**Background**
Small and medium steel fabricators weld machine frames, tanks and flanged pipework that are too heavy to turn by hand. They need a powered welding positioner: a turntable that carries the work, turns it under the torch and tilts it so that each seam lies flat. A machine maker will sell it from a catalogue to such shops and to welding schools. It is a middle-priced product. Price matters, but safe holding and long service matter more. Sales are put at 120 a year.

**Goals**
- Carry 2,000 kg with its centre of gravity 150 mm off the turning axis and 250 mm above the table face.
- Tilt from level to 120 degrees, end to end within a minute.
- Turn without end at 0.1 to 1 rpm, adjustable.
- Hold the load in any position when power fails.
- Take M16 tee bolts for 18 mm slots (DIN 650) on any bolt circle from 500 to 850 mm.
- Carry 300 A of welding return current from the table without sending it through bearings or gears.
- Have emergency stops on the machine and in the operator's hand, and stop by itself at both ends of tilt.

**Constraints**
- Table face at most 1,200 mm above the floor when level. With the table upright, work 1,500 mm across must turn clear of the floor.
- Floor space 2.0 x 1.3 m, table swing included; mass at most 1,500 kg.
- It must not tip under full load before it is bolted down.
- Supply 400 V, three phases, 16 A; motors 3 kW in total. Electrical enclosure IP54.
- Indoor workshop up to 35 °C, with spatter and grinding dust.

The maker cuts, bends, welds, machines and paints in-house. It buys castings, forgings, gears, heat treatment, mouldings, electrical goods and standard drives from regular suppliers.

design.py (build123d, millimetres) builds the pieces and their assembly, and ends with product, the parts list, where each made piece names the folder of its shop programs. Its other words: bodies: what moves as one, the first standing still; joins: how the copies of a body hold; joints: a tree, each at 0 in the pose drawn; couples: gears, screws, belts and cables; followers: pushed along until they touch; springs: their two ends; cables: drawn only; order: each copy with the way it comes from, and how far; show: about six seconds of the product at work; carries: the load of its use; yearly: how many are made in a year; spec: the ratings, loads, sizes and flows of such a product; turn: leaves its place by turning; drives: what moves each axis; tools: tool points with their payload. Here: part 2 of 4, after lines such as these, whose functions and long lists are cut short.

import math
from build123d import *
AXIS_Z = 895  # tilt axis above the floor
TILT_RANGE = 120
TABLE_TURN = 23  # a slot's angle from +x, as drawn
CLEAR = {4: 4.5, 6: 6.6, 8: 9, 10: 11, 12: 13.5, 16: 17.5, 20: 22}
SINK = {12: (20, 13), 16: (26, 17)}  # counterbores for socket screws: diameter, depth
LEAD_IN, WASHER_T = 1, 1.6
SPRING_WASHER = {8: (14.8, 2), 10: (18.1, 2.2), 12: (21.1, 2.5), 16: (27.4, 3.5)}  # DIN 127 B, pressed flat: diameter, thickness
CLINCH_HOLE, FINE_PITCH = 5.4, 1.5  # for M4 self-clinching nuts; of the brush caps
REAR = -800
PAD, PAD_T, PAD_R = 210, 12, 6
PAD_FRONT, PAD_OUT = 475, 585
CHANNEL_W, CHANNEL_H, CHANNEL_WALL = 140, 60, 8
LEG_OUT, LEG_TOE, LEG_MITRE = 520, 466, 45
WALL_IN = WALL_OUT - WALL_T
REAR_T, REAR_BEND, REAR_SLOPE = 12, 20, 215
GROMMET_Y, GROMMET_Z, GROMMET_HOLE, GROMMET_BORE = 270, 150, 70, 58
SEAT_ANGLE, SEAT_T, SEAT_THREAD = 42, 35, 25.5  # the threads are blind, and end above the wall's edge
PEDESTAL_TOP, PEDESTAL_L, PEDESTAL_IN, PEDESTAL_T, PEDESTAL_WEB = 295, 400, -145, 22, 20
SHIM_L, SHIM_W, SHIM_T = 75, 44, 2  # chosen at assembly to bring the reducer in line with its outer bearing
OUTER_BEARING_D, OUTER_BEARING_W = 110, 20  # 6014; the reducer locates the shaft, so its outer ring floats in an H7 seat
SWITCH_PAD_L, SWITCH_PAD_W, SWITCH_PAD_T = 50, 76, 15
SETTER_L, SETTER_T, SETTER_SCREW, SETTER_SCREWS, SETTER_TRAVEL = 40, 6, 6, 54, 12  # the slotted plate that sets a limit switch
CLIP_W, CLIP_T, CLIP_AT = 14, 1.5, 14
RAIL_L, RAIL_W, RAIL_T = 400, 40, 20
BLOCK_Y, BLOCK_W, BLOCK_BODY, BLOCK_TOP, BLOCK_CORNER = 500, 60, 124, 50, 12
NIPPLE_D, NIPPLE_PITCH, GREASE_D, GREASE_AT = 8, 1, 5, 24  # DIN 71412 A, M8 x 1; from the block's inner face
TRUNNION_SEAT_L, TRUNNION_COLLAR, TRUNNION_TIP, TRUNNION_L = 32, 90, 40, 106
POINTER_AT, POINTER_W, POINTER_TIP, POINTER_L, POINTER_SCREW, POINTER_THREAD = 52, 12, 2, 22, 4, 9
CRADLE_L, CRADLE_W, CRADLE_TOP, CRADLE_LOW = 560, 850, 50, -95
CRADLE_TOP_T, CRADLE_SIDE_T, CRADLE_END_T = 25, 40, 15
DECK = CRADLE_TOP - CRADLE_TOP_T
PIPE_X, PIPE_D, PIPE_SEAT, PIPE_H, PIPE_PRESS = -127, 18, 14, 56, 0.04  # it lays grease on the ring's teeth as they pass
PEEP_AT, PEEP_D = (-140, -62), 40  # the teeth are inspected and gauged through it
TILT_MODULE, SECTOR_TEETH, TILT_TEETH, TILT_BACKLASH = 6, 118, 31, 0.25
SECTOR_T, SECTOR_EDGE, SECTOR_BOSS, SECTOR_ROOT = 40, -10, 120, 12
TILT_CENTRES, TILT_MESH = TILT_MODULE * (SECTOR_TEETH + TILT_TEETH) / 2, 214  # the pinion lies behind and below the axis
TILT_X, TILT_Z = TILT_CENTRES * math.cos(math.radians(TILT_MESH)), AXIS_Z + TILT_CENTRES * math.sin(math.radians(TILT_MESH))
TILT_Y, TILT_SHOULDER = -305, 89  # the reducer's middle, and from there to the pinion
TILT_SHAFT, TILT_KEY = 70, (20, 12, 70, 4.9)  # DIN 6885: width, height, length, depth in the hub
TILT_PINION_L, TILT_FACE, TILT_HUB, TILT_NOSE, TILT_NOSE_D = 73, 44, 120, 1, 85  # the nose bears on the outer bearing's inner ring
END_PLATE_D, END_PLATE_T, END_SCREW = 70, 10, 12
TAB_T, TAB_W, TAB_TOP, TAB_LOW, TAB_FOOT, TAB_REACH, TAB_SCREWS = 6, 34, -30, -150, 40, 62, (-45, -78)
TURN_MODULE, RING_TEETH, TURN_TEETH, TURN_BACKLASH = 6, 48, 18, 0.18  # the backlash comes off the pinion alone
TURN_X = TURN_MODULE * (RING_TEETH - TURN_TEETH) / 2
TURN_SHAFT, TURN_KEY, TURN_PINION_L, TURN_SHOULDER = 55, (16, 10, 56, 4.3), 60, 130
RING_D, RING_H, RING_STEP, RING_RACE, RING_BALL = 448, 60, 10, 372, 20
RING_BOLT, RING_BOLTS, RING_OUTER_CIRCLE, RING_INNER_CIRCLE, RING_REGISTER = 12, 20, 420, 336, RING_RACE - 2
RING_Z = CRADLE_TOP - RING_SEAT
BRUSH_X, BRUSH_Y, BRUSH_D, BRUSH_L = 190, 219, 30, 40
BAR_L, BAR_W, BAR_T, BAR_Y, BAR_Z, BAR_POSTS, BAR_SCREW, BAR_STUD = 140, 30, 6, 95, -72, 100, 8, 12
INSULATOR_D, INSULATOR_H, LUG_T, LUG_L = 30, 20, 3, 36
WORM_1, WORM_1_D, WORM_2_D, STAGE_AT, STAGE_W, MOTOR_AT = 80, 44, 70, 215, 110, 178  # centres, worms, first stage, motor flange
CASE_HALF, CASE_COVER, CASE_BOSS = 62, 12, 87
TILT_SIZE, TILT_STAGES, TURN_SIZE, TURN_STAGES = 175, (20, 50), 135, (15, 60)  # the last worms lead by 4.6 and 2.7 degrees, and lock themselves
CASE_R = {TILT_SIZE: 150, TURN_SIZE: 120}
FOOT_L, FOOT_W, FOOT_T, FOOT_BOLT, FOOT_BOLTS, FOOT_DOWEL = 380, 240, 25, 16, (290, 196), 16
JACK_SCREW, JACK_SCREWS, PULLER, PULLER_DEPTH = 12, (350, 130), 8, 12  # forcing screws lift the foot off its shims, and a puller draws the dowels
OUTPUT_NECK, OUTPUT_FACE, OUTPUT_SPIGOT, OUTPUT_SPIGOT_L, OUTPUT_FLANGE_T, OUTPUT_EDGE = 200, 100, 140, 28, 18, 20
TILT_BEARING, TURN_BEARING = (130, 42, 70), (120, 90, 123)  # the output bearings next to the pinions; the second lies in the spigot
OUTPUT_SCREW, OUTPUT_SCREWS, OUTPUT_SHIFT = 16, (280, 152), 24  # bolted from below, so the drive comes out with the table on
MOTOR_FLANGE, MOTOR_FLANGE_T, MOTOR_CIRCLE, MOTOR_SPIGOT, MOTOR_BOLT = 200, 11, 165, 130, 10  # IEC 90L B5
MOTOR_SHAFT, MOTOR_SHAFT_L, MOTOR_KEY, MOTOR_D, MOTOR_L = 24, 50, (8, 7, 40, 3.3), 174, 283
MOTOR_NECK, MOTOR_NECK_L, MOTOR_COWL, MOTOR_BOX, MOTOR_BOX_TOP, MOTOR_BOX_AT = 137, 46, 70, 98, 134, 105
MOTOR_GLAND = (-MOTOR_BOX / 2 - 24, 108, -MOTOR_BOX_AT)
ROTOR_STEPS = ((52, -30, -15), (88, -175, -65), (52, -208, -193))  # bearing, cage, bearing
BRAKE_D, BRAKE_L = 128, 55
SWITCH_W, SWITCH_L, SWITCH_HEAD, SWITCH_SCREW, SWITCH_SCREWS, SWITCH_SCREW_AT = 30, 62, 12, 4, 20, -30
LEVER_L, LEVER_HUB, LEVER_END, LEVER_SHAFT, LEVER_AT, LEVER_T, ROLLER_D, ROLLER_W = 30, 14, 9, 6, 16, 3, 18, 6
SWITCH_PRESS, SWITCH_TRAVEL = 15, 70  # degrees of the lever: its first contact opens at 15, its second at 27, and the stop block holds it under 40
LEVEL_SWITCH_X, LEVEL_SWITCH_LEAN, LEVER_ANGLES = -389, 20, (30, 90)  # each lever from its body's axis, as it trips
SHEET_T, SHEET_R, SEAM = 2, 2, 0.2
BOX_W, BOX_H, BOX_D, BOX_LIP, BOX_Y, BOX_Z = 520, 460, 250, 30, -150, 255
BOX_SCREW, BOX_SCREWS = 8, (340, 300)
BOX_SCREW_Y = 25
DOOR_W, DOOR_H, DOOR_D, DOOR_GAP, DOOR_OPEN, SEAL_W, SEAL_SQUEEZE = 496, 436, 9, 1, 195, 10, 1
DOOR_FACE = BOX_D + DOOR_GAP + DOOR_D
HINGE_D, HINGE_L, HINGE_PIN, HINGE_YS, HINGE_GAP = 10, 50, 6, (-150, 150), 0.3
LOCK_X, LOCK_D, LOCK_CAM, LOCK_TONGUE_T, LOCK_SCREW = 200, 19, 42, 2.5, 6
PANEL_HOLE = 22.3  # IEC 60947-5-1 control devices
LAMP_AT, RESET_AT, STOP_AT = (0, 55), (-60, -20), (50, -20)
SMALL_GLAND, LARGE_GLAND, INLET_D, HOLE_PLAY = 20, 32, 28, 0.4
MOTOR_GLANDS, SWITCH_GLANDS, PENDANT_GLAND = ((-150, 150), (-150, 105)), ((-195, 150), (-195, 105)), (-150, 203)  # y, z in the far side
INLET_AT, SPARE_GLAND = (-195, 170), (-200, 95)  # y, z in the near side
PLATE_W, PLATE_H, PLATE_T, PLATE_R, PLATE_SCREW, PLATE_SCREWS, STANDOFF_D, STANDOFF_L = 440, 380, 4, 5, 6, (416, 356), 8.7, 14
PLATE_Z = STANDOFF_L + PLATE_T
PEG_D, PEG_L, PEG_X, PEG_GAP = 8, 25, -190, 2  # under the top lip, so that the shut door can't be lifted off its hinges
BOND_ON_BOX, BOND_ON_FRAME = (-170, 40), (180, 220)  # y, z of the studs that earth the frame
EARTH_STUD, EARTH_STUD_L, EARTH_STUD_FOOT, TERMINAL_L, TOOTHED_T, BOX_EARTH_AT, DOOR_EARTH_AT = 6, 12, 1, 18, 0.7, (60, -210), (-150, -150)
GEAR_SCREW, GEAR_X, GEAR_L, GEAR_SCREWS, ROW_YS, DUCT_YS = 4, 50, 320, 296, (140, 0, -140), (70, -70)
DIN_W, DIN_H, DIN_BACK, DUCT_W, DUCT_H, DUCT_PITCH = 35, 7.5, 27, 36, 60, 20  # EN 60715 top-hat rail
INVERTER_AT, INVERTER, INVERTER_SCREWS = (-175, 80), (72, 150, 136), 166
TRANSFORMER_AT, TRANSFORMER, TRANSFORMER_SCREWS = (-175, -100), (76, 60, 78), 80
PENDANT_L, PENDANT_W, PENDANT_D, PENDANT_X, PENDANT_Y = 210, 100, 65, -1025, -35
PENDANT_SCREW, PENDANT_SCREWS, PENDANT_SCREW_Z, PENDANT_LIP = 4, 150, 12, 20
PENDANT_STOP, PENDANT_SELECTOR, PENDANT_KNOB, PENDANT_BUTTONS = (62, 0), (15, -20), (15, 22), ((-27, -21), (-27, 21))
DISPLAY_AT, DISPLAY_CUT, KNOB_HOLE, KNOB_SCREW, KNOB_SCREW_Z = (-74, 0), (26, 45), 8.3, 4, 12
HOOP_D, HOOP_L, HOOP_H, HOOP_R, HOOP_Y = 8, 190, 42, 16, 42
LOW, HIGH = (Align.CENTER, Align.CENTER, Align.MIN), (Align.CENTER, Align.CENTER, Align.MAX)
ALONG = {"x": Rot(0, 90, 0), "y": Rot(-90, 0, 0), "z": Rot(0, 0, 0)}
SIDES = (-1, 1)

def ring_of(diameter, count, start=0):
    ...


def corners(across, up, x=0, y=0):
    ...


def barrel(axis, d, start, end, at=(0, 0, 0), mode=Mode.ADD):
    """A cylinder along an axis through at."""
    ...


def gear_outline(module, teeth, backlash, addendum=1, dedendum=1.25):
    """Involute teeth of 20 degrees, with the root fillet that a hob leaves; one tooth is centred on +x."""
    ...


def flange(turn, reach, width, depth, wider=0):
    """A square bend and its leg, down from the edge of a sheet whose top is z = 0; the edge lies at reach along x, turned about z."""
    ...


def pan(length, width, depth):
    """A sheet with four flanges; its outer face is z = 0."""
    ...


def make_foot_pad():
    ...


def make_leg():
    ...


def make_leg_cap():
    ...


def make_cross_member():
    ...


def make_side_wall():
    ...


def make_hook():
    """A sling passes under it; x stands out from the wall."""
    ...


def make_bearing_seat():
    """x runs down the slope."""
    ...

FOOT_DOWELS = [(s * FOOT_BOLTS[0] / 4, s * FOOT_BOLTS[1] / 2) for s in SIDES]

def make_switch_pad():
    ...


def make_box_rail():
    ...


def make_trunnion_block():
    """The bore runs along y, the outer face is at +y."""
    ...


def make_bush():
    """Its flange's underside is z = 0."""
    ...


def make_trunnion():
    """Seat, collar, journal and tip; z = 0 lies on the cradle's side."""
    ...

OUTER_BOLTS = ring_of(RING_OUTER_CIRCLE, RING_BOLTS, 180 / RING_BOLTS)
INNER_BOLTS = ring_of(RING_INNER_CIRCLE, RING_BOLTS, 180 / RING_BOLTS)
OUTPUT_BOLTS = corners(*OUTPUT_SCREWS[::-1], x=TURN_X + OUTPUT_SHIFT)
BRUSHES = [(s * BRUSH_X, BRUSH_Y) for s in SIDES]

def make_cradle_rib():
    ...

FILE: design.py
# ---------------------------------------------------------------- control box and pendant
BOX_BOLTS = corners(*BOX_SCREWS, y=BOX_SCREW_Y)
FAR_HOLES = [(*p, SMALL_GLAND) for p in MOTOR_GLANDS + SWITCH_GLANDS] + [(*PENDANT_GLAND, LARGE_GLAND)]
NEAR_HOLES = [(*INLET_AT, INLET_D), (*SPARE_GLAND, SMALL_GLAND)]
RAIL_BOLTS = [(GEAR_X + s * GEAR_SCREWS / 2, y) for y in ROW_YS for s in SIDES]
DUCT_BOLTS = [(GEAR_X + s * GEAR_SCREWS / 2, y) for y in DUCT_YS for s in SIDES]
UNIT_BOLTS = [(x, y + s * apart / 2) for (x, y), apart in ((INVERTER_AT, INVERTER_SCREWS), (TRANSFORMER_AT, TRANSFORMER_SCREWS)) for s in SIDES]


def make_box_shell():
    """Back, both sides and their front lips."""
    with BuildPart() as shell:
        with BuildSketch(Plane.XZ):
            with Locations((0, BOX_D / 2)):
                RectangleRounded(BOX_W, BOX_D, SHEET_R + SHEET_T)
                RectangleRounded(BOX_W - 2 * SHEET_T, BOX_D - 2 * SHEET_T, SHEET_R, mode=Mode.SUBTRACT)
            with Locations((0, BOX_D)):
                Rectangle(BOX_W - 2 * BOX_LIP, BOX_LIP, mode=Mode.SUBTRACT)
        extrude(amount=BOX_H / 2, both=True)
        with Locations(*BOX_BOLTS):
            Cylinder(CLEAR[BOX_SCREW] / 2, SHEET_T, align=LOW, mode=Mode.SUBTRACT)
        with Locations(*corners(*PLATE_SCREWS)):
            Cylinder(STANDOFF_D / 2, SHEET_T, align=LOW, mode=Mode.SUBTRACT)
        for side, holes in ((-1, FAR_HOLES), (1, NEAR_HOLES)):
            for y, z, d in holes:
                barrel("x", d + HOLE_PLAY, 0, side * BOX_W, (0, y, z), Mode.SUBTRACT)
    return shell.part


END_W, END_L, END_LIP_W = BOX_W - 2 * (SHEET_T + SEAM), BOX_D - 2 * SHEET_T - SHEET_R - SEAM, BOX_W - 2 * (BOX_LIP + SEAM)


def make_box_top():
    """Top and floor are alike, and are welded into the shell all round; x = 0 is where its front lip starts to bend."""
    with BuildPart() as end:
        with BuildSketch() as outline:
            Rectangle(END_L, END_W, align=(Align.MAX, Align.CENTER))
            fillet(outline.vertices().group_by(Axis.X)[0], SHEET_R)
        extrude(amount=-SHEET_T)
        add(flange(0, 0, END_LIP_W, BOX_LIP))
    return end.part


END_Z = BOX_D - SHEET_R - SHEET_T


def make_door():
    with BuildPart() as door:
        add(pan(DOOR_W, DOOR_H, DOOR_D))
        with Locations(LAMP_AT, RESET_AT, STOP_AT):
            Hole(PANEL_HOLE / 2)
        with Locations((LOCK_X, 0)):
            Hole((LOCK_D + HOLE_PLAY) / 2)
    return door.part


def make_mounting_plate():
    with BuildPart() as plate:
        with BuildSketch():
            RectangleRounded(PLATE_W, PLATE_H, PLATE_R)
        extrude(amount=-PLATE_T)
        with Locations(*corners(*PLATE_SCREWS)):
            Hole(CLEAR[PLATE_SCREW] / 2)
        with Locations(*RAIL_BOLTS, *DUCT_BOLTS, *UNIT_BOLTS):
            Hole(GEAR_SCREW / 2)
    return plate.part


def make_pendant_case():
    with BuildPart() as case:
        add(pan(PENDANT_L, PENDANT_W, PENDANT_D))
        with Locations(PENDANT_STOP, PENDANT_SELECTOR, *PENDANT_BUTTONS):
            Hole(PANEL_HOLE / 2)
        with Locations(PENDANT_KNOB):
            Hole(KNOB_HOLE / 2)
        with Locations(DISPLAY_AT):
            Box(*DISPLAY_CUT, 2 * SHEET_T, mode=Mode.SUBTRACT)
        barrel("x", LARGE_GLAND + HOLE_PLAY, 0, PENDANT_L, (0, 0, -PENDANT_D / 2), Mode.SUBTRACT)
        for s in SIDES:
            barrel("y", CLEAR[PENDANT_SCREW], -PENDANT_W, PENDANT_W, (s * PENDANT_SCREWS / 2, 0, PENDANT_SCREW_Z - PENDANT_D), Mode.SUBTRACT)
    return case.part


BACK_L, BACK_W = PENDANT_L - 2 * (SHEET_T + SEAM), PENDANT_W - 2 * SHEET_T


def make_pendant_back():
    flat = BACK_W - 2 * (SHEET_R + SHEET_T)
    with BuildPart() as back:
        Box(BACK_L, flat, SHEET_T, align=HIGH)
        for turn in (90, 270):
            add(flange(turn, flat / 2, BACK_L, PENDANT_LIP))
        for s in SIDES:
            barrel("y", CLINCH_HOLE, -PENDANT_W, PENDANT_W, (s * PENDANT_SCREWS / 2, 0, -PENDANT_SCREW_Z), Mode.SUBTRACT)
    return back.part


def make_pendant_hoop():
    with BuildPart() as hoop:
        with BuildLine(Plane.XZ):
            FilletPolyline((-HOOP_L / 2, 0), (-HOOP_L / 2, HOOP_H), (HOOP_L / 2, HOOP_H), (HOOP_L / 2, 0), radius=HOOP_R)
        with BuildSketch():
            with Locations((-HOOP_L / 2, 0)):
                Circle(HOOP_D / 2)
        sweep()
    return hoop.part


# ---------------------------------------------------------------- bought: double worm reducers
# The output turns about z. The second worm lies along x under the wheel, and the first stage sits on its end at -x.
INPUT_STEPS = ((45, 6, 100), (62, 100, 118), (30, 118, 240), (WORM_1_D, 140, 216), (62, 240, 258))  # sleeve, bearing, shaft, worm, bearing
SECOND_STEPS = ((45, -STAGE_AT - 30, 114), (WORM_2_D, -65, 65), (90, -114, -90), (90, 90, 114), (2 * WORM_1 - WORM_1_D - 1, -STAGE_AT - 18, -STAGE_AT + 18))
BEARING_STEPS = (62, 90, 120, 130)  # these diameters run in the case; the others have room round them


def output_steps(size, shaft, shoulder, bearing):
    return (2 * size - WORM_2_D - 1, -25, 25), (110, -42, 42), (130, -70, -42), (shaft + 12, 42, shoulder), bearing


def room_for(axis, steps, at=(0, 0, 0)):
    for d, start, end in steps:
        gap = 0.1 if d in BEARING_STEPS else 2
        barrel(axis, d + 2 * gap, start - gap, end + gap, at, Mode.SUBTRACT)


def first_stage(size, swing):
    return Pos(-STAGE_AT, -size, 0) * Rot(swing, 0, 0)


def motor_place(size, swing, turn):
    return first_stage(size, swing) * Pos(0, WORM_1, -MOTOR_AT) * Rot(0, 0, turn)


def bolt_heads(place, circle, count, across=17, high=7):
    with BuildPart() as heads:
        with BuildSketch(Plane(place)):
            with PolarLocations(circle / 2, count, 180 / count):
                RegularPolygon(across / 2, 6, major_radius=False)
        extrude(amount=high)
    return heads.part


def first_stage_case():
    worm = (0, WORM_1, 0)
    with BuildPart() as case:
        barrel("x", 164, -STAGE_W / 2, STAGE_W / 2)
        barrel("x", 120, -STAGE_W / 2 - 10, 0)  # wheel cover
        barrel("z", 88, -MOTOR_AT, 92, worm)
        with Locations((0, WORM_1, 14 - MOTOR_AT)):
            Cone(62, 44, 44, align=LOW)  # bell
        barrel("z", MOTOR_FLANGE, -MOTOR_AT, 14 - MOTOR_AT, worm)
        add(bolt_heads(Pos(-STAGE_W / 2 - 10, 0, 0) * Rot(0, -90, 0), 96, 4, 13, 5))
        barrel("y", 22, WORM_1, WORM_1 + 52, (0, 0, -60))
        with Locations(Pos(0, WORM_1 + 68, -60) * ALONG["x"]):
            Torus(17, 5)  # lifting eye
    return case.part


def reducer_case(size, swing):
    r, worm, face = CASE_R[size], (0, -size, 0), CASE_HALF + CASE_COVER
    with BuildPart() as case:
        with BuildSketch() as outline:
            Circle(r)
            Rectangle(2 * r, size + CASE_HALF, align=(Align.CENTER, Align.MAX))
            fillet(outline.vertices().group_by(Axis.Y)[0], 12)
        extrude(amount=CASE_HALF, both=True)
        for z in range(-48, 49, 24):  # cooling fins
            with BuildSketch(Plane.XY.offset(z)):
                Circle(r + 8)
                with Locations((-20, 20)):
                    Rectangle(size, size, align=(Align.MAX, Align.MIN), mode=Mode.INTERSECT)
            extrude(amount=3, both=True)
        barrel("z", 2 * r - 30, -face, face)  # wheel covers
        barrel("z", 150, -CASE_BOSS, CASE_BOSS)
        add(bolt_heads(Pos(0, 0, -face) * Rot(180, 0, 0), 2 * r - 56, 6))
        with Locations((0, 0, -face)):
            with PolarLocations(0, 3):
                Box(2 * r - 36, 8, 14)  # ribs of the closed cover
        barrel("x", 116, -STAGE_AT, r + CASE_COVER, worm)  # neck and worm cover
        barrel("x", 52, r, r + CASE_COVER + 8, worm)
        add(bolt_heads(Pos(r + CASE_COVER, -size, 0) * ALONG["x"], 92, 4, 13, 5))
        barrel("y", 24, 0, r + 14, (-10, 0, 0))  # oil plug
        add(first_stage(size, swing) * first_stage_case())
    return case.part


def hollow_reducer(size, swing, shaft, shoulder, bearing):
    """Cuts the rooms of the three shafts and the motor's seat."""
    room_for("z", output_steps(size, shaft, shoulder, bearing))
    room_for("x", SECOND_STEPS, (0, -size, 0))
    with Locations(motor_place(size, swing, 0)):
        room_for("z", INPUT_STEPS)
        barrel("z", MOTOR_SPIGOT + 0.04, 0, 5, mode=Mode.SUBTRACT)
        for x, y in ring_of(MOTOR_CIRCLE, 4, 45):
            barrel("z", MOTOR_BOLT, 0, 14, (x, y, 0), Mode.SUBTRACT)


FOOT_DROP = TILT_Z - PEDESTAL_TOP - SHIM_T


def make_tilt_reducer_case():
    with BuildPart() as case:
        add(reducer_case(TILT_SIZE, 0))
        with Locations((0, -FOOT_DROP, 0)):
            Box(FOOT_L, FOOT_T, FOOT_W, align=(Align.CENTER, Align.MIN, Align.CENTER))
            Box(2 * CASE_R[TILT_SIZE] - 10, FOOT_DROP - TILT_SIZE, 2 * CASE_HALF - 4, align=(Align.CENTER, Align.MIN, Align.CENTER))  # oil sump
        for x in (-110, 0, 110):  # ribs from the foot
            with BuildSketch(Plane.YZ.offset(x)):
                Polygon((FOOT_T - FOOT_DROP, 10 - FOOT_W / 2), (-TILT_SIZE, 4 - CASE_HALF), (-TILT_SIZE, CASE_HALF - 4), (FOOT_T - FOOT_DROP, FOOT_W / 2 - 10), align=None)
            extrude(amount=6, both=True)
        for places, d in ((corners(*FOOT_BOLTS), CLEAR[FOOT_BOLT]), (FOOT_DOWELS, FOOT_DOWEL), (corners(*JACK_SCREWS), JACK_SCREW)):
            for x, y in places:
                barrel("y", d, -FOOT_DROP, FOOT_T - FOOT_DROP, (x, 0, -y), Mode.SUBTRACT)
        hollow_reducer(TILT_SIZE, 0, TILT_SHAFT, TILT_SHOULDER, TILT_BEARING)
    return case.part


def make_turn_reducer_case():
    with BuildPart() as case:
        add(reducer_case(TURN_SIZE, -90))
        for x in range(-10, 101, 18):  # cooling fins round the worm
            with BuildSketch(Plane.YZ.offset(x)):
                with Locations((-TURN_SIZE - CASE_HALF - 7, 0)):
                    RectangleRounded(CASE_HALF, 2 * CASE_HALF + 14, 10, align=(Align.MIN, Align.CENTER))
            extrude(amount=3, both=True)
        add(bolt_heads(Pos(-60, -TURN_SIZE - 20, -CASE_HALF) * Rot(180, 0, 0), 0, 1, 22, 8))  # oil level plug
        barrel("z", OUTPUT_NECK, CASE_HALF, OUTPUT_FACE - OUTPUT_FLANGE_T)
        with BuildSketch(Plane.XY.offset(OUTPUT_FACE)):  # mounting flange
            Circle(OUTPUT_NECK / 2)
            with Locations((0, OUTPUT_SHIFT)):
                RectangleRounded(*[pitch + 2 * OUTPUT_EDGE for pitch in OUTPUT_SCREWS], OUTPUT_EDGE)
                with GridLocations(*OUTPUT_SCREWS, 2, 2):
                    Circle(CLEAR[OUTPUT_SCREW] / 2, mode=Mode.SUBTRACT)
        extrude(amount=-OUTPUT_FLANGE_T)
        barrel("z", OUTPUT_SPIGOT, OUTPUT_FACE, OUTPUT_FACE + OUTPUT_SPIGOT_L)
        chamfer(case.edges().filter_by(GeomType.CIRCLE).sort_by(Axis.Z)[-1], LEAD_IN)
        hollow_reducer(TURN_SIZE, -90, TURN_SHAFT, TURN_SHOULDER, TURN_BEARING)
    return case.part


def make_reducer_input():
    with BuildPart() as worm:
        for step in INPUT_STEPS:
            barrel("z", *step)
        barrel("z", MOTOR_SHAFT, 0, MOTOR_SHAFT_L + 2, mode=Mode.SUBTRACT)
        Box(MOTOR_KEY[0], MOTOR_SHAFT / 2 + MOTOR_KEY[3], MOTOR_SHAFT_L, align=(Align.CENTER, Align.MIN, Align.MIN), mode=Mode.SUBTRACT)
    return worm.part


def make_reducer_second():
    with BuildPart() as worm:
        for step in SECOND_STEPS:
            barrel("x", *step)
    return worm.part


def key_places(shaft, key, length):
    """From a pinion's back face to the undersides of its two keys."""
    return [Rot(0, 0, turn) * Pos(shaft / 2 + key[3] - 0.3 - key[1], 0, (length - 1) / 2) * ALONG["x"] for turn in (0, 180)]


END_THREAD = 28


def make_reducer_output(size, shaft, shoulder, bearing, key, length, journal=0):
    """The shaft ends in a journal past its pinion, or else just inside it, tapped for the end plate."""
    end = shoulder + length + (journal or -1)
    with BuildPart() as output:
        for step in (*output_steps(size, shaft, shoulder, bearing), (shaft, shoulder, end)):
            barrel("z", *step)
        chamfer(output.edges().filter_by(GeomType.CIRCLE).sort_by(Axis.Z)[-1], LEAD_IN)
        for place in key_places(shaft, key, length):
            add(Pos(0, 0, shoulder) * place * make_key(*key[:3]), mode=Mode.SUBTRACT)
        if not journal:
            barrel("z", END_SCREW, end - END_THREAD, end, mode=Mode.SUBTRACT)
    return output.part


BALL_CIRCLE, BALL_D, BALL_GAP = (TILT_SHAFT + OUTER_BEARING_D) / 2, 12, 7


def make_bearing_ring(inner):
    """A ring of the pinion's outer bearing; the row of balls is drawn as one ridge on the inner ring"""
    bore, outside = (TILT_SHAFT, BALL_CIRCLE - BALL_GAP) if inner else (BALL_CIRCLE + BALL_GAP, OUTER_BEARING_D)
    with BuildPart() as ring:
        Cylinder(outside / 2, OUTER_BEARING_W, align=LOW)
        Hole(bore / 2)
        chamfer(ring.edges().filter_by(GeomType.CIRCLE), LEAD_IN)
        with Locations((0, 0, OUTER_BEARING_W / 2)):
            Torus(BALL_CIRCLE / 2, BALL_D / 2 + (0 if inner else 0.1), mode=Mode.ADD if inner else Mode.SUBTRACT)
    return ring.part


# ---------------------------------------------------------------- bought: motors, IEC 90L B5; the flange is z = 0, the shaft points to +z
def make_motor_housing():
    back = MOTOR_COWL - MOTOR_L
    with BuildPart() as housing:
        with BuildSketch(Plane.XY.offset(-MOTOR_NECK_L)):
            Circle(MOTOR_D * 0.44)
            with PolarLocations(MOTOR_D * 0.45, 36):
                Rectangle(MOTOR_D * 0.1, 3)  # fins
            Circle(MOTOR_D / 2, mode=Mode.INTERSECT)
        extrude(amount=back + MOTOR_NECK_L)
        barrel("z", MOTOR_D * 0.96, -MOTOR_NECK_L - 20, -MOTOR_NECK_L)  # front shield
        barrel("z", MOTOR_NECK, -MOTOR_NECK_L, 0)
        barrel("z", MOTOR_FLANGE, -MOTOR_FLANGE_T, 0)
        barrel("z", MOTOR_SPIGOT, 0, 3.5)
        with PolarLocations(MOTOR_CIRCLE / 2, 4, 45):
            Cylinder(6, MOTOR_FLANGE_T, align=HIGH, mode=Mode.SUBTRACT)
        with BuildSketch(Plane.XZ.offset(-MOTOR_BOX_TOP)):  # terminal box and lid
            with Locations((0, -MOTOR_BOX_AT)):
                RectangleRounded(MOTOR_BOX, MOTOR_BOX, 8)
        extrude(amount=MOTOR_BOX_TOP - MOTOR_D * 0.35)
        with BuildSketch(Plane.XZ.offset(-MOTOR_BOX_TOP)):
            with Locations((0, -MOTOR_BOX_AT)):
                RectangleRounded(MOTOR_BOX + 4, MOTOR_BOX + 4, 10)
        extrude(amount=8)
        for x, z in corners(MOTOR_BOX - 14, MOTOR_BOX - 14, y=-MOTOR_BOX_AT):
            barrel("y", 7, MOTOR_BOX_TOP, MOTOR_BOX_TOP + 2, (x, 0, z))
        with Locations((0, MOTOR_BOX_TOP, -MOTOR_BOX_AT)):
            Box(MOTOR_BOX - 30, 1, MOTOR_BOX / 2)  # rating plate
        barrel("x", 25, 0, 24, MOTOR_GLAND)
        for d, start, end in ROTOR_STEPS:
            barrel("z", d + 0.2, start - 0.1, end + 0.1, mode=Mode.SUBTRACT)
        barrel("z", 136, ROTOR_STEPS[1][2], ROTOR_STEPS[0][1] - 22, mode=Mode.SUBTRACT)  # room for the end windings
        barrel("z", 136, ROTOR_STEPS[2][2] + 4, ROTOR_STEPS[1][1], mode=Mode.SUBTRACT)
        Hole(MOTOR_SHAFT / 2 + 0.1)
    return housing.part


def make_motor_cowl(brake=0):
    end = -MOTOR_L - brake
    with BuildPart() as cowl:
        barrel("z", MOTOR_D, end, MOTOR_COWL - MOTOR_L)
        fillet(cowl.edges().group_by(Axis.Z)[0], 16)
        for axis in "xy":
            barrel(axis, 10, -MOTOR_D / 2 - 3, MOTOR_D / 2 + 3, (0, 0, MOTOR_COWL - MOTOR_L - 12))  # screws
        barrel("z", MOTOR_D - 12, end + 4, 0, mode=Mode.SUBTRACT)
        with BuildSketch(Plane.XY.offset(end)):
            for r in (62, 52, 42, 32, 22):
                Circle(r + 3)
                Circle(r - 3, mode=Mode.SUBTRACT)
            with PolarLocations(0, 3):
                Rectangle(MOTOR_D, 7, mode=Mode.SUBTRACT)
        extrude(amount=5, mode=Mode.SUBTRACT)  # air grille
    return cowl.part


def make_motor_shaft(brake=0):
    end = 18 - MOTOR_L - brake
    with BuildPart() as shaft:
        barrel("z", MOTOR_SHAFT, end, MOTOR_SHAFT_L)
        chamfer(shaft.edges().group_by(Axis.Z)[-1], LEAD_IN)
        for step in ROTOR_STEPS:
            barrel("z", *step)
        with Locations((0, 0, MOTOR_SHAFT_L / 2)):
            Box(MOTOR_KEY[0], MOTOR_SHAFT / 2 + 3, MOTOR_KEY[2], align=(Align.CENTER, Align.MIN, Align.CENTER))  # key
        with Locations((0, 0, end + 16)):
            Cylinder(18, 28)  # fan
            with PolarLocations(38, 7):
                Box(48, 3, 28)
    return shaft.part


def make_motor_brake():
    face = MOTOR_COWL - MOTOR_L
    with BuildPart() as brake:
        barrel("z", BRAKE_D, face - 9, face)  # friction plate
        barrel("z", BRAKE_D - 30, face - 18, face)  # disc
        barrel("z", BRAKE_D, face - BRAKE_L, face - 18)  # armature, springs and coil
        Hole(MOTOR_SHAFT / 2 + 0.1)
    return brake.part


# ---------------------------------------------------------------- bought: slewing ring; z = 0 is the outer ring's underside
RACE_Z = (RING_H + RING_STEP) / 2
RING_THREAD, RING_NIPPLE = 24, 9


def make_outer_ring():
    with BuildPart() as ring:
        Cylinder(RING_D / 2, RING_H, align=LOW)
        chamfer(ring.edges().filter_by(GeomType.CIRCLE), LEAD_IN)
        Hole(RING_RACE / 2 + 1)
        with Locations((0, 0, RACE_Z)):
            Torus(RING_RACE / 2, RING_BALL / 2 + 0.1, mode=Mode.SUBTRACT)
        with Locations(*[(x, y, RING_H) for x, y in OUTER_BOLTS]):
            CounterBoreHole(CLEAR[RING_BOLT] / 2, SINK[RING_BOLT][0] / 2, SINK[RING_BOLT][1])
        barrel("y", NIPPLE_D, RING_D / 2 - RING_NIPPLE, RING_D / 2, (0, 0, RACE_Z), Mode.SUBTRACT)
    return ring.part


def make_inner_ring():
    top = RING_STEP + RING_H
    with BuildPart() as ring:
        barrel("z", RING_REGISTER, RING_STEP, top)
        with Locations((0, 0, RACE_Z)):
            Torus(RING_RACE / 2, RING_BALL / 2)  # the row of balls is drawn as one ridge
        extrude(gear_outline(TURN_MODULE, RING_TEETH, 0, 1.25, 0.8), top, dir=(0, 0, 1), mode=Mode.SUBTRACT)
        for x, y in INNER_BOLTS:
            barrel("z", RING_BOLT, top - RING_THREAD, top, (x, y, 0), Mode.SUBTRACT)
    return ring.part


# ---------------------------------------------------------------- bought: switches and weld return
def make_switch_body():
    """A limit switch; its head is at +z, and its screws and its lever's shaft run along y."""
    with BuildPart() as body:
        Box(SWITCH_W, SWITCH_W, SWITCH_L, align=HIGH)
        fillet(body.edges().filter_by(Axis.Y), 4)
        Box(SWITCH_W - 6, SWITCH_W - 6, SWITCH_HEAD, align=LOW)
        barrel("y", SWITCH_W - 6, 3 - SWITCH_W / 2, SWITCH_W / 2 - 3, (0, 0, SWITCH_HEAD))
        barrel("z", 18, -SWITCH_L - 14, -SWITCH_L)  # gland
        barrel("y", LEVER_SHAFT + 0.1, 0, SWITCH_W, (0, 0, SWITCH_HEAD), Mode.SUBTRACT)
        for s in SIDES:
            barrel("y", CLEAR[SWITCH_SCREW], -SWITCH_W, SWITCH_W, (s * SWITCH_SCREWS / 2, 0, SWITCH_SCREW_AT), Mode.SUBTRACT)
    return body.part


def make_switch_lever():
    """It turns about y and points to +z."""
    with BuildPart() as lever:
        with BuildSketch(Plane.XZ.offset(-LEVER_AT)):
            Circle(LEVER_HUB / 2)
            SlotCenterPoint((0, LEVER_L / 2), (0, 0), LEVER_END)
        extrude(amount=-LEVER_T)
        barrel("y", LEVER_SHAFT, 0, LEVER_AT)
        barrel("y", ROLLER_D, LEVER_AT + LEVER_T, LEVER_AT + LEVER_T + ROLLER_W, (0, 0, LEVER_L))
    return lever.part


def make_brush():
    with BuildPart() as brush:
        Cylinder(BRUSH_D / 2, BRUSH_L, align=HIGH)
        chamfer(brush.edges().filter_by(GeomType.CIRCLE), LEAD_IN)
    return brush.part


def make_insulator():
    with BuildPart() as insulator:
        with BuildSketch():
            RegularPolygon(INSULATOR_D / 2, 6)
        extrude(amount=INSULATOR_H)
        barrel("z", BAR_SCREW, -12, 0)
        barrel("z", BAR_SCREW, INSULATOR_H - 11, INSULATOR_H, mode=Mode.SUBTRACT)
    return insulator.part

def make_lug():
    with BuildPart() as lug:
        with BuildSketch():
            with Locations((0, 6)):
                SlotOverall(32, 17, rotation=90)
            Circle(4.2, mode=Mode.SUBTRACT)
        extrude(amount=LUG_T)
        barrel("y", 13, 18, LUG_L, (0, 0, 6.5))
    return lug.part


def make_nipple():
    with BuildPart() as nipple:
        with BuildSketch():
            RegularPolygon(4.5, 6, major_radius=False)
        extrude(amount=3)
        with BuildSketch(Plane.XZ):
            Polygon((0, -5.5), (NIPPLE_D / 2, -5.5), (NIPPLE_D / 2, 1), (3, 3), (2.45, 4.4), (2.45, 5.8), (3.25, 6.8), (3.25, 7.9), (1.6, 10.5), (0, 10.5), align=None)
        revolve(axis=Axis.Z)
    return nipple.part


# ---------------------------------------------------------------- bought: panel parts; the panel's outer face is z = 0
def make_operator():
    """Bezel and M22 barrel of a button, lamp or selector."""
    with BuildPart() as operator:
        Cylinder(14.75, 11, align=LOW)
        chamfer(operator.edges().sort_by(Axis.Z)[-1], 2)
        Cylinder(11, 14, align=HIGH)
        barrel("z", 22, 5, 11, mode=Mode.SUBTRACT)
    return operator.part


def make_cap(rise):
    with BuildPart() as cap:
        barrel("z", 22, 5, rise)
        fillet(cap.edges().sort_by(Axis.Z)[-1], 2)
    return cap.part


def make_mushroom():
    with BuildPart() as head:
        barrel("z", 40, 20, 39)
        fillet(head.edges().group_by(Axis.Z)[-1], 9)
        barrel("z", 22, 5, 20)
    return head.part


def make_selector_handle():
    with BuildPart() as handle:
        barrel("z", 22, 5, 12)
        with BuildSketch(Plane.XY.offset(12)):
            SlotOverall(27, 8)
        extrude(amount=13)
    return handle.part


CONTACTS_DEPTH = 47


def make_contacts():
    """The ring that screws on an operator's barrel, with its contact blocks."""
    with BuildPart() as contacts:
        barrel("z", 29, -20, -SHEET_T)
        barrel("z", 22, -14, 0, mode=Mode.SUBTRACT)
        with Locations((0, 0, -20)):
            with GridLocations(10, 0, 2, 1):
                Box(9.6, 30, CONTACTS_DEPTH - 20, align=HIGH)
        with Locations(*[(x, y, -CONTACTS_DEPTH) for x, y in corners(10, 20)]):
            Cylinder(3, 4, mode=Mode.SUBTRACT)  # terminal screws
    return contacts.part


def make_potentiometer():
    with BuildPart() as body:
        barrel("z", 24, -SHEET_T - 10, -SHEET_T)
        barrel("z", 8, -SHEET_T, 6)
        barrel("z", 6, 6, 17)
        with Locations(*[(x, -14, -SHEET_T - 4) for x in (-7.5, 0, 7.5)]):
            Box(2.2, 14, 0.6)
    return body.part


def make_knob():
    with BuildPart() as knob:
        with BuildSketch(Plane.XY.offset(5)):
            Circle(11)
            with PolarLocations(11.3, 16):
                Circle(1.2, mode=Mode.SUBTRACT)
        extrude(amount=16)
        barrel("z", 6, 0, 17, mode=Mode.SUBTRACT)
        barrel("z", 12, 0, 7, mode=Mode.SUBTRACT)
        barrel("x", KNOB_SCREW, 0, 12, (0, 0, KNOB_SCREW_Z), Mode.SUBTRACT)
    return knob.part


def make_display():
    with BuildPart() as display:
        Box(DISPLAY_CUT[0] + 4, DISPLAY_CUT[1] + 4, 3, align=LOW)
        Box(DISPLAY_CUT[0] - 0.2, DISPLAY_CUT[1] - 0.2, 22, align=HIGH)
        with Locations((0, 0, -SHEET_T)):
            Box(8, DISPLAY_CUT[1] + 1, 3, align=HIGH)  # catches
        with Locations((0, 0, 3)):
            Box(18, 38, 1, mode=Mode.SUBTRACT)  # window
    return display.part


def make_gland(d):
    with BuildPart() as gland:
        barrel("z", 1.2 * d, 0, 1.3 * d)
        fillet(gland.edges().sort_by(Axis.Z)[-1], 0.2 * d)
        for z, high in ((0, 0.3 * d), (0.4 * d, 0.45 * d)):
            with BuildSketch(Plane.XY.offset(z)):
                RegularPolygon(0.625 * d, 6, major_radius=False)
            extrude(amount=high)
        barrel("z", d, -9, 0)
        Hole(0.33 * d)
    return gland.part


def make_locknut(d, high=6):
    with BuildPart() as nut:
        with BuildSketch():
            RegularPolygon(d / 2 + 3, 6, major_radius=False)
            Circle(d / 2, mode=Mode.SUBTRACT)
        extrude(amount=-high)
    return nut.part


INLET_DEPTH = 18


def make_inlet():
    with BuildPart() as inlet:
        barrel("z", INLET_D + 8, 0, 4)
        barrel("z", INLET_D, -INLET_DEPTH, 20)
        barrel("z", INLET_D - 4, 6, 20, mode=Mode.SUBTRACT)
        with Locations((0, INLET_D / 2 - 2, 6)):
            Box(3, 3, 14, align=LOW)  # key
        for x, y in ring_of(12, 4, 45):
            barrel("z", 3, 6, 17, (x, y, 0))
    return inlet.part


def make_gland_plug():
    with BuildPart() as plug:
        barrel("z", 0.66 * SMALL_GLAND, 4, 1.3 * SMALL_GLAND)
        barrel("z", 0.75 * SMALL_GLAND, 1.3 * SMALL_GLAND, 1.4 * SMALL_GLAND)
    return plug.part


def clip_lift(d):
    """From the plate to the middle of a clipped cable."""
    return EARTH_STUD_FOOT + CLIP_T + d / 2


def make_cable_clip(d):
    """Its stud stands on z = 0, and the cable runs along y."""
    middle = (-CLIP_AT, 0, clip_lift(d))
    with BuildPart() as clip:
        with Locations((-CLIP_AT, 0, EARTH_STUD_FOOT)):
            Box(CLIP_AT + CLIP_W / 2, CLIP_W, 2 * CLIP_T, align=(Align.MIN, Align.CENTER, Align.MIN))
        barrel("y", d + 2 * CLIP_T, -CLIP_W / 2, CLIP_W / 2, middle)
        barrel("y", d, -CLIP_W / 2, CLIP_W / 2, middle, Mode.SUBTRACT)
        Hole(CLEAR[EARTH_STUD] / 2)
    return clip.part


def make_grommet():
    with BuildPart() as grommet:
        barrel("z", GROMMET_HOLE, 0, REAR_T)
        barrel("z", GROMMET_HOLE + 8, -3, 0)
        barrel("z", GROMMET_HOLE + 8, REAR_T, REAR_T + 3)
        Hole(GROMMET_BORE / 2)
    return grommet.part


def make_peep_plug():
    with BuildPart() as plug:
        barrel("z", PEEP_D, 0, 12)
        chamfer(plug.edges().filter_by(GeomType.CIRCLE).sort_by(Axis.Z)[-1], LEAD_IN)
        barrel("z", PEEP_D + 8, -3, 0)
        barrel("z", PEEP_D - 6, -3, 9, mode=Mode.SUBTRACT)
    return plug.part


def make_hinge_half(side):
    """Half a weld-on bullet hinge along y; the lower half, side -1, carries the pin."""
    with BuildPart() as half:
        barrel("y", HINGE_D, 0, side * HINGE_L / 2)
        fillet(half.edges().filter_by(GeomType.CIRCLE).sort_by(lambda e: side * e.center().Y)[-1], 3.6)
        with Locations(Pos(0, side * HINGE_L / 5, 0) * Rot(0, 180 if side < 0 else 90, 0)):
            Box(3, HINGE_L / 3, HINGE_D / 2 + HINGE_GAP, align=LOW)  # welding rib
        if side < 0:
            barrel("y", HINGE_PIN, 0, 18)
        else:
            barrel("y", HINGE_PIN + 0.2, 0, 19, mode=Mode.SUBTRACT)
    return half.part


LOCK_DEPTH = DOOR_D + DOOR_GAP + SHEET_T


def make_lock_body():
    with BuildPart() as body:
        with BuildSketch():
            RectangleRounded(28, 80, 6)
        extrude(amount=4)
        barrel("z", LOCK_D, -LOCK_DEPTH + 0.1, 0)
        Hole(6.1)
    return body.part


def make_lock_cam():
    with BuildPart() as cam:
        barrel("z", 12, -LOCK_DEPTH, 4.1)
        barrel("z", 17, 4.1, 8)
        with Locations((0, 0, 8)):
            Box(2, 9, 6, mode=Mode.SUBTRACT)  # keyway
        with Locations((0, 0, -LOCK_DEPTH)):
            Box(8, 8, LOCK_TONGUE_T, align=HIGH)
        barrel("z", LOCK_SCREW, -LOCK_DEPTH - LOCK_TONGUE_T, 8 - LOCK_DEPTH, mode=Mode.SUBTRACT)
    return cam.part


def make_lock_tongue():
    with BuildPart() as tongue:
        with BuildSketch():
            SlotCenterPoint((LOCK_CAM / 2 - 4, 0), (0, 0), 16)
            Rectangle(8, 8, mode=Mode.SUBTRACT)
        extrude(amount=-LOCK_TONGUE_T)
    return tongue.part


def make_inlet_cap():
    with BuildPart() as cap:
        Cylinder(INLET_D / 2 + 2, 18, align=LOW)
        fillet(cap.edges().sort_by(Axis.Z)[-1], 3)
        barrel("z", INLET_D, 0, 15, mode=Mode.SUBTRACT)
    return cap.part


def make_door_seal():
    with BuildPart() as seal:
        with BuildSketch(Plane.XY.offset(-SHEET_T)):
            RectangleRounded(DOOR_W - 10, DOOR_H - 10, 12)
            RectangleRounded(DOOR_W - 10 - 2 * SEAL_W, DOOR_H - 10 - 2 * SEAL_W, 2, mode=Mode.SUBTRACT)
        extrude(amount=SHEET_T - DOOR_D - DOOR_GAP - SEAL_SQUEEZE)
    return seal.part


# ---------------------------------------------------------------- bought: switchgear; the mounting plate's face is z = 0
def make_din_rail():
    with BuildPart() as rail:
        with BuildSketch(Plane.YZ):
            Rectangle(DIN_BACK, DIN_H, align=(Align.CENTER, Align.MIN))
            with Locations((0, DIN_H)):
                Rectangle(DIN_W, 1, align=(Align.CENTER, Align.MAX))
            with Locations((0, 1)):
                Rectangle(DIN_BACK - 2, DIN_H, align=(Align.CENTER, Align.MIN), mode=Mode.SUBTRACT)
        extrude(amount=GEAR_L / 2, both=True)
        with GridLocations(GEAR_SCREWS, 0, 2, 1):
            Hole(CLEAR[GEAR_SCREW] / 2)
    return rail.part


def make_duct():
    with BuildPart() as duct:
        Box(GEAR_L, DUCT_W, DUCT_H, align=LOW)
        with Locations((0, 0, 1.5)):
            Box(GEAR_L, DUCT_W - 3, DUCT_H, align=LOW, mode=Mode.SUBTRACT)
        with Locations((0, 0, 10)):
            with GridLocations(DUCT_PITCH, 0, GEAR_L // DUCT_PITCH, 1):
                Box(12, DUCT_W, DUCT_H, align=LOW, mode=Mode.SUBTRACT)  # the wires leave between the fingers
        with GridLocations(GEAR_SCREWS, 0, 2, 1):
            Hole(CLEAR[GEAR_SCREW] / 2)
    return duct.part


DEVICE_H, DEVICE_D = 80, 52


def make_din_device(width, depth, poles, lever=False):
    """A device whose foot clips over the rail's edges, with a row of screw terminals at top and bottom."""
    with BuildPart() as device:
        with BuildSketch(Plane.YZ):
            with Locations((0, 3)):
                Rectangle(DEVICE_H, DEVICE_D - 3, align=(Align.CENTER, Align.MIN))
                Rectangle(45, depth - 3, align=(Align.CENTER, Align.MIN))
            with Locations((0, DIN_H)):
                Rectangle(DIN_W, 1, align=(Align.CENTER, Align.MAX), mode=Mode.SUBTRACT)
                Rectangle(DIN_W - 1.2, DIN_H, align=(Align.CENTER, Align.MAX), mode=Mode.SUBTRACT)
        extrude(amount=width / 2, both=True)
        with Locations((0, 0, DEVICE_D)):
            with GridLocations(width / poles, DEVICE_H - 18, poles, 2):
                Cylinder(min(3.5, width / poles / 2 - 1), 8, mode=Mode.SUBTRACT)
        if lever:
            with Locations((0, 6, depth)):
                Box(width - 6, 8, 10, align=LOW)
    return device.part


def make_screwed_unit(size, screws):
    with BuildPart() as unit:
        Box(*size, align=LOW)
        fillet(unit.edges().filter_by(Axis.Z), 3)
        Box(size[0] - 10, screws + 12, 2, align=LOW)
        with GridLocations(0, screws, 1, 2):
            Hole(CLEAR[GEAR_SCREW] / 2)
    return unit.part


def make_inverter():
    with BuildPart() as inverter:
        add(make_screwed_unit(INVERTER, INVERTER_SCREWS))
        with Locations((0, 45, INVERTER[2])):
            Box(44, 18, 2, mode=Mode.SUBTRACT)  # display
        with Locations((0, 10, INVERTER[2])):
            with GridLocations(16, 14, 3, 2):
                Box(11, 8, 3)  # keys
        with Locations((0, 0, 6)):
            with GridLocations(8, 0, 8, 1):
                Box(4, INVERTER[1], 34, align=LOW, mode=Mode.SUBTRACT)  # heat sink
    return inverter.part


def make_transformer():
    with BuildPart() as transformer:
        add(make_screwed_unit(TRANSFORMER, TRANSFORMER_SCREWS))
        with Locations((0, 0, TRANSFORMER[2])):
            with GridLocations(0, TRANSFORMER[1] - 16, 1, 2):
                Box(TRANSFORMER[0] - 16, 14, 14, align=LOW)  # terminals
    return transformer.part


# ---------------------------------------------------------------- bought: fasteners
HEXAGON = {6: (10, 4), 8: (13, 5.3), 10: (16, 6.4), 12: (18, 7.5), 16: (24, 10)}  # across flats, head height


def socket(d, top, depth):
    with BuildPart() as recess:
        with BuildSketch(Plane.XY.offset(top)):
            RegularPolygon(0.42 * d, 6, major_radius=False)
        extrude(amount=-depth)
    return recess.part


def make_socket_screw(d, length):
    with BuildPart() as screw:
        Cylinder({4: 7, 6: 10}.get(d, 1.5 * d) / 2, d, align=LOW)
        chamfer(screw.edges().sort_by(Axis.Z)[-1], d / 12)
        Cylinder(d / 2, length, align=HIGH)
        add(socket(d, d, 0.55 * d), mode=Mode.SUBTRACT)
    return screw.part


def make_sunk_screw(d, length):
    with BuildPart() as screw:
        Cone(d / 2, 1.12 * d, 0.62 * d, align=HIGH)
        Cylinder(d / 2, length, align=HIGH)
        add(socket(0.8 * d, 0, 0.44 * d), mode=Mode.SUBTRACT)
    return screw.part


def make_button_screw(d, length):
    with BuildPart() as screw:
        Cylinder({4: 7.6}.get(d, 1.75 * d) / 2, 0.55 * d, align=LOW)
        fillet(screw.edges().sort_by(Axis.Z)[-1], 0.45 * d)
        Cylinder(d / 2, length, align=HIGH)
        add(socket(0.75 * d, 0.55 * d, 0.35 * d), mode=Mode.SUBTRACT)
    return screw.part


def make_hex_bolt(d, length):
    with BuildPart() as bolt:
        with BuildSketch():
            RegularPolygon(HEXAGON[d][0] / 2, 6, major_radius=False)
        extrude(amount=HEXAGON[d][1])
        Cylinder(d / 2, length, align=HIGH)
    return bolt.part


def make_set_screw(d, length):
    with BuildPart() as screw:
        Cylinder(d / 2, length, align=HIGH)
        add(socket(0.6 * d, 0, 0.5 * d), mode=Mode.SUBTRACT)
    return screw.part


def make_washer(d):
    with BuildPart() as washer:
        Cylinder(d, WASHER_T, align=LOW)
        Hole(d / 2 + 0.2)
    return washer.part


def make_spring_washer(d):
    outer, thickness = SPRING_WASHER[d]
    with BuildPart() as washer:
        Cylinder(outer / 2, thickness, align=LOW)
        Hole(d / 2 + 0.1)
        with Locations(Pos(outer / 2, 0, thickness / 2) * Rot(30, 0, 0)):
            Box(outer, 0.5, 4 * thickness, mode=Mode.SUBTRACT)  # split
    return washer.part


def on_washer(d):
    return Pos(0, 0, SPRING_WASHER[d][1])


def make_clinch_nut():
    with BuildPart() as nut:
        barrel("z", 7.9, 0, 2)
        barrel("z", CLINCH_HOLE, -0.9, 0)
        Hole(2)
    return nut.part


def make_toothed_washer():
    with BuildPart() as washer:
        with BuildSketch():
            Circle(5.5)
            Circle(EARTH_STUD / 2 + 0.2, mode=Mode.SUBTRACT)
            with PolarLocations(5.5, 8):
                Rectangle(2, 1.6, mode=Mode.SUBTRACT)
        extrude(amount=TOOTHED_T)
    return washer.part


def make_weld_stud():
    with BuildPart() as stud:
        barrel("z", EARTH_STUD + 4, 0, EARTH_STUD_FOOT)
        barrel("z", EARTH_STUD, 0, EARTH_STUD_L)
    return stud.part


def make_ring_terminal():
    with BuildPart() as terminal:
        with BuildSketch():
            SlotCenterPoint((0, 4), (0, 0), 11)
            Circle(EARTH_STUD / 2 + 0.2, mode=Mode.SUBTRACT)
        extrude(amount=1)
        barrel("y", 5, 9, TERMINAL_L, (0, 0, 2.5))
    return terminal.part


def make_nut(d):
    with BuildPart() as nut:
        with BuildSketch():
            RegularPolygon(HEXAGON[d][0] / 2, 6, major_radius=False)
            Circle(d / 2, mode=Mode.SUBTRACT)
        extrude(amount={6: 5.2, 12: 10.8}[d])
    return nut.part


def make_dowel(d, length):
    """Its top is tapped for a puller."""
    with BuildPart() as dowel:
        Cylinder(d / 2, length, align=HIGH)
        chamfer(dowel.edges().filter_by(GeomType.CIRCLE), d / 10)
        Hole(PULLER / 2, PULLER_DEPTH)
    return dowel.part


def make_spring_pin(d, length):
    with BuildPart() as pin:
        Cylinder(d / 2, length, align=LOW)
        chamfer(pin.edges().filter_by(GeomType.CIRCLE), d / 10)
        Hole(0.3 * d)
        Box(d, d / 10, length, align=(Align.MIN, Align.CENTER, Align.MIN), mode=Mode.SUBTRACT)  # slot
    return pin.part


def make_door_peg():
    with BuildPart() as peg:
        Cylinder(PEG_D / 2, PEG_L, align=LOW)
        chamfer(peg.edges().filter_by(GeomType.CIRCLE).sort_by(Axis.Z)[-1], LEAD_IN)
    return peg.part


def make_key(width, height, length):
    with BuildPart() as key:
        with BuildSketch():
            SlotOverall(length, width)
        extrude(amount=height)
    return key.part


def make_standoff():
    with BuildPart() as standoff:
        Cylinder(STANDOFF_D / 2, STANDOFF_L, align=LOW)
        Hole(PLATE_SCREW / 2)
    return standoff.part


# ---------------------------------------------------------------- places
def at(origin, z_dir=(0, 0, 1), x_dir=(1, 0, 0)):
    return Plane(origin, x_dir, z_dir).location


def point(place, x=0, y=0, z=0):
    return [round(v, 3) for v in (place * Pos(x, y, z)).position]


def way(place, x=0, y=0, z=1):
    return [round(v, 6) for v in (place * Pos(x, y, z)).position - place.position]


FLIP = Rot(180, 0, 0)
CRADLE = Pos(0, 0, AXIS_Z)
TABLE = CRADLE * Rot(0, 0, TABLE_TURN)
PADS = [Pos(x, s * (PAD_OUT - PAD / 2), 0) * Rot(0, 0, 90 - 90 * s) for x in (PAD_FRONT - PAD / 2, REAR + PAD / 2) for s in SIDES]
LEG_YS = [s * (LEG_OUT - CHANNEL_W / 2) for s in SIDES]
SEATS = [CRADLE * Pos(0, s * BLOCK_Y, 0) * Rot(0, SEAT_ANGLE, 0) * Rot(0, 0, 90 - 90 * s) for s in SIDES]  # +y points outward
FLANKS = [at((0, s * CRADLE_W / 2, AXIS_Z), (0, s, 0), (-s, 0, 0)) for s in SIDES]  # the cradle's sides: z outward, y up
PEDESTAL = Pos(TILT_X, TILT_Y, PEDESTAL_TOP)
SHIMS = [PEDESTAL * Pos(x, y, 0) * Rot(0, 0, 180 * (x < 0)) for x, y in corners(*FOOT_BOLTS)]
BOSS = at((TILT_X, -WALL_IN, TILT_Z), (0, 1, 0))
STOP_WALL = at((0, WALL_IN, AXIS_Z), (0, -1, 0))
FOOT_HOLES = [PEDESTAL * Pos(x, y, SHIM_T + FOOT_T) for x, y in corners(*FOOT_BOLTS)]
TILT_REDUCER = at((TILT_X, TILT_Y, TILT_Z), (0, -1, 0))
TILT_OUTPUT = TILT_REDUCER * Rot(0, 0, TILT_MESH + 180 + (180 + TILT_MESH * SECTOR_TEETH) / TILT_TEETH)
TILT_PINION = TILT_OUTPUT * Pos(0, 0, TILT_SHOULDER)
OUTER_BEARING = TILT_PINION * Pos(0, 0, TILT_PINION_L)
TILT_MOTOR = TILT_REDUCER * motor_place(TILT_SIZE, 0, 90)
TURN_REDUCER = CRADLE * Pos(TURN_X, 0, DECK - OUTPUT_FACE) * Rot(0, 0, -90)
TURN_OUTPUT = TURN_REDUCER * Rot(0, 0, 90 + TABLE_TURN * RING_TEETH / TURN_TEETH)
TURN_PINION = TURN_OUTPUT * Pos(0, 0, TURN_SHOULDER)
TURN_END = TURN_PINION * Pos(0, 0, TURN_PINION_L + END_PLATE_T)
TURN_MOTOR = TURN_REDUCER * motor_place(TURN_SIZE, -90, -90)
MOTOR_HOLES = [place * Pos(x, y, -MOTOR_FLANGE_T) * FLIP for place in (TILT_MOTOR, TURN_MOTOR) for x, y in ring_of(MOTOR_CIRCLE, 4, 45)]
OUTPUT_HOLES = [CRADLE * Pos(x, y, DECK - OUTPUT_FLANGE_T) * FLIP for x, y in OUTPUT_BOLTS]
RING_GREASER = CRADLE * Pos(0, RING_D / 2, RING_Z + RACE_Z) * ALONG["y"]
PIPE_GREASER = CRADLE * Pos(PIPE_X, 0, DECK) * FLIP
SWITCH_Y = WALL_IN - SWITCH_PAD_T - SETTER_T - SWITCH_W / 2
ROLLERS = [  # each as it stands when its striker has tripped it
    CRADLE * Pos(LEVEL_SWITCH_X, -SWITCH_Y, SECTOR_EDGE - ROLLER_D / 2) * Rot(0, LEVEL_SWITCH_LEAN, 0),
    CRADLE * Rot(0, TILT_RANGE, 0) * Pos((CRADLE_L + TAB_T) / 2, SWITCH_Y, TAB_LOW - ROLLER_D / 2) * Rot(0, 0, 180)]
SWITCHES = [p * Rot(0, angle, 0) * Pos(0, 0, -LEVER_L) * Rot(0, -angle, 0) * Pos(0, 0, -SWITCH_HEAD) for p, angle in zip(ROLLERS, LEVER_ANGLES)]
LEVERS = [p * Pos(0, 0, SWITCH_HEAD) * Rot(0, angle - free, 0) for p, angle, free in zip(SWITCHES, LEVER_ANGLES, (0, SWITCH_PRESS))]
SWITCH_PADS = [p * Pos(0, -SWITCH_W / 2, SWITCH_SCREW_AT) * ALONG["y"] for p in SWITCHES]
SETTER_HOLES = [p * Pos(s * SETTER_SCREWS / 2, 0, 0) for p in SWITCH_PADS for s in SIDES]
TAB = at((CRADLE_L / 2, CRADLE_W / 2 - CRADLE_SIDE_T / 2, AXIS_Z), (1, 0, 0), (0, 1, 0))
BAR = at((CRADLE_L / 2 - CRADLE_END_T, BAR_Y, AXIS_Z + BAR_Z), (-1, 0, 0), (0, -1, 0))
BAR_POST = [BAR * Pos(s * BAR_POSTS / 2, 0, 0) for s in SIDES]
LUGS = [p * Pos(0, 0, INSULATOR_H + BAR_T) for p in BAR_POST]
HOLDERS = [CRADLE * Pos(x, y, CRADLE_TOP) for x, y in BRUSHES]
DIAL = FLANKS[0] * Pos(0, 0, TRUNNION_L) * Rot(0, 0, -SEAT_ANGLE)
POINTER = SEATS[0] * Pos(0, BLOCK_W / 2, -POINTER_AT) * ALONG["y"] * Rot(0, 0, 180)
BOX = at((REAR - RAIL_T, BOX_Y, BOX_Z), (-1, 0, 0), (0, -1, 0))
PLATE = BOX * Pos(0, 0, PLATE_Z)
DOOR = BOX * Pos(0, 0, DOOR_FACE)
LOCK = DOOR * Pos(LOCK_X, 0, 0)
UNLOCKED = Rot(0, 0, -90)  # in use a quarter turn holds the tongue behind the box's lip and draws the seal tight; drawn unlocked
PENDANT = Pos(PENDANT_X, PENDANT_Y, BOX_Z + BOX_H / 2 + PENDANT_D)


def box_side(side, y, z):
    return BOX * Pos(side * BOX_W / 2, y, z) * Rot(0, side * 90, 0)


SMALL_GLANDS = [box_side(-1, *p) for p in MOTOR_GLANDS + SWITCH_GLANDS] + [box_side(1, *SPARE_GLAND)]
LARGE_GLANDS = [box_side(-1, *PENDANT_GLAND), PENDANT * Pos(PENDANT_L / 2, 0, -PENDANT_D / 2) * ALONG["x"] * Rot(0, 0, 30)]
INLET = box_side(1, *INLET_AT)
INLET_CAP = box_side(1, INLET_AT[0] - 38, INLET_AT[1]) * Pos(0, 0, 3)  # it hangs on its cord
INSIDE = Pos(0, 0, -SHEET_T)
EARTH_STUDS = [BOX * Pos(*BOX_EARTH_AT, SHEET_T) * Rot(0, 0, -90), DOOR * Pos(*DOOR_EARTH_AT, -SHEET_T) * FLIP * Rot(0, 0, 90),
               box_side(-1, *BOND_ON_BOX), at((REAR, *BOND_ON_FRAME), (-1, 0, 0), (0, 0, -1))]
PENDANT_HOLES = [PENDANT * at((x, y, PENDANT_SCREW_Z - PENDANT_D), (0, y, 0)) for x, y in corners(PENDANT_SCREWS, PENDANT_W)]
STOPS = [DOOR * Pos(*STOP_AT), PENDANT * Pos(*PENDANT_STOP)]
BUTTONS = [DOOR * Pos(*RESET_AT), *[PENDANT * Pos(*p) for p in PENDANT_BUTTONS]]
LAMP, SELECTOR, KNOB = DOOR * Pos(*LAMP_AT), PENDANT * Pos(*PENDANT_SELECTOR), PENDANT * Pos(*PENDANT_KNOB)
TOP, MIDDLE, BOTTOM = ROW_YS
DEVICES = {  # x of each copy, row, and the sizes of make_din_device
    "Main breaker": ((160,), TOP, (54, 74, 3, True)), "Inverter breaker": ((100,), TOP, (54, 74, 3, True)), "Motor breaker": ((48,), TOP, (45, 80, 3, True)),
    "Control breaker": ((0,), TOP, (36, 74, 2, True)), "Power supply": ((-50,), TOP, (55, 100, 4)), "Phase relay": ((180,), MIDDLE, (22, 90, 3)),
    "Contactor": ((140, 84, 28), MIDDLE, (45, 86, 4)), "Interlock": ((56,), MIDDLE, (10, 70, 1)), "Relay": ((-20, -60), MIDDLE, (27, 76, 4)),
    "Terminals": ((20,), BOTTOM, (250, 54, 48)), "Earth terminals": ((175,), BOTTOM, (50, 54, 8))}


# The cables' clipped runs inside the frame
MOTOR_CABLE_D, SWITCH_CABLE_D = 11, 7
RUN_X, RUN_Y, RUN_Z, RISER_X = REAR + REAR_T + clip_lift(SWITCH_CABLE_D), WALL_IN - clip_lift(SWITCH_CABLE_D), GROMMET_Z - 12, REAR + 45
LEVEL_RUN = [(RUN_X, 130, RUN_Z), (RUN_X, -410, RUN_Z), (RISER_X, -RUN_Y, 210), (RISER_X, -RUN_Y, 560), (-530, -RUN_Y, 690)]
END_RUN = [(RISER_X, RUN_Y, RUN_Z), (RISER_X, RUN_Y, 600), (-610, RUN_Y, 780), (-470, RUN_Y, 780)]
TILT_GLAND, MOTOR_RUN_X = point(TILT_MOTOR, *MOTOR_GLAND), REAR + REAR_T + clip_lift(MOTOR_CABLE_D)
MOTOR_RUN = [(MOTOR_RUN_X, y, z) for y, z in ((110, 190), (TILT_GLAND[1], 190), (TILT_GLAND[1], 290))]
LOOP_RUN = [(MOTOR_RUN_X, 380, z) for z in (270, 595)]  # the turn motor's free loop starts at its top


def clip_on(start, end, normal, share=0.5, d=SWITCH_CABLE_D):
    along = Vector(end) - Vector(start)
    aside = along.cross(Vector(normal)).normalized()
    return at(Vector(start) + along * share - Vector(normal) * clip_lift(d) + aside * CLIP_AT, normal, aside)


CLIPS = [*[clip_on(*LEVEL_RUN[:2], (1, 0, 0), share) for share in (0.1, 0.7)], *[clip_on(*LEVEL_RUN[k:k + 2], (0, 1, 0)) for k in (2, 3)],
         *[clip_on(*END_RUN[k:k + 2], (0, -1, 0), share) for k, share in ((0, 0.5), (2, 0.25))], clip_on(*MOTOR_RUN[:2], (1, 0, 0), 0.5, MOTOR_CABLE_D),
         *[clip_on(*LOOP_RUN, (1, 0, 0), share, MOTOR_CABLE_D) for share in (0.2, 0.85, 0.95)]]
SMALL_CLIPS = 6


def devices(name):
    xs, row, sizes = DEVICES[name]
    device = make_din_device(*sizes)
    return [PLATE * Pos(x, row, 0) * device for x in xs]


if __name__ == "__main__":
    pad, leg, cap, member, wall, hook, seat = make_foot_pad(), make_leg(), make_leg_cap(), make_cross_member(), make_side_wall(), make_hook(), make_bearing_seat()
    switch_pad, rail, block, bush, trunnion, rib = make_switch_pad(), make_box_rail(), make_trunnion_block(), make_bush(), make_trunnion(), make_cradle_rib()
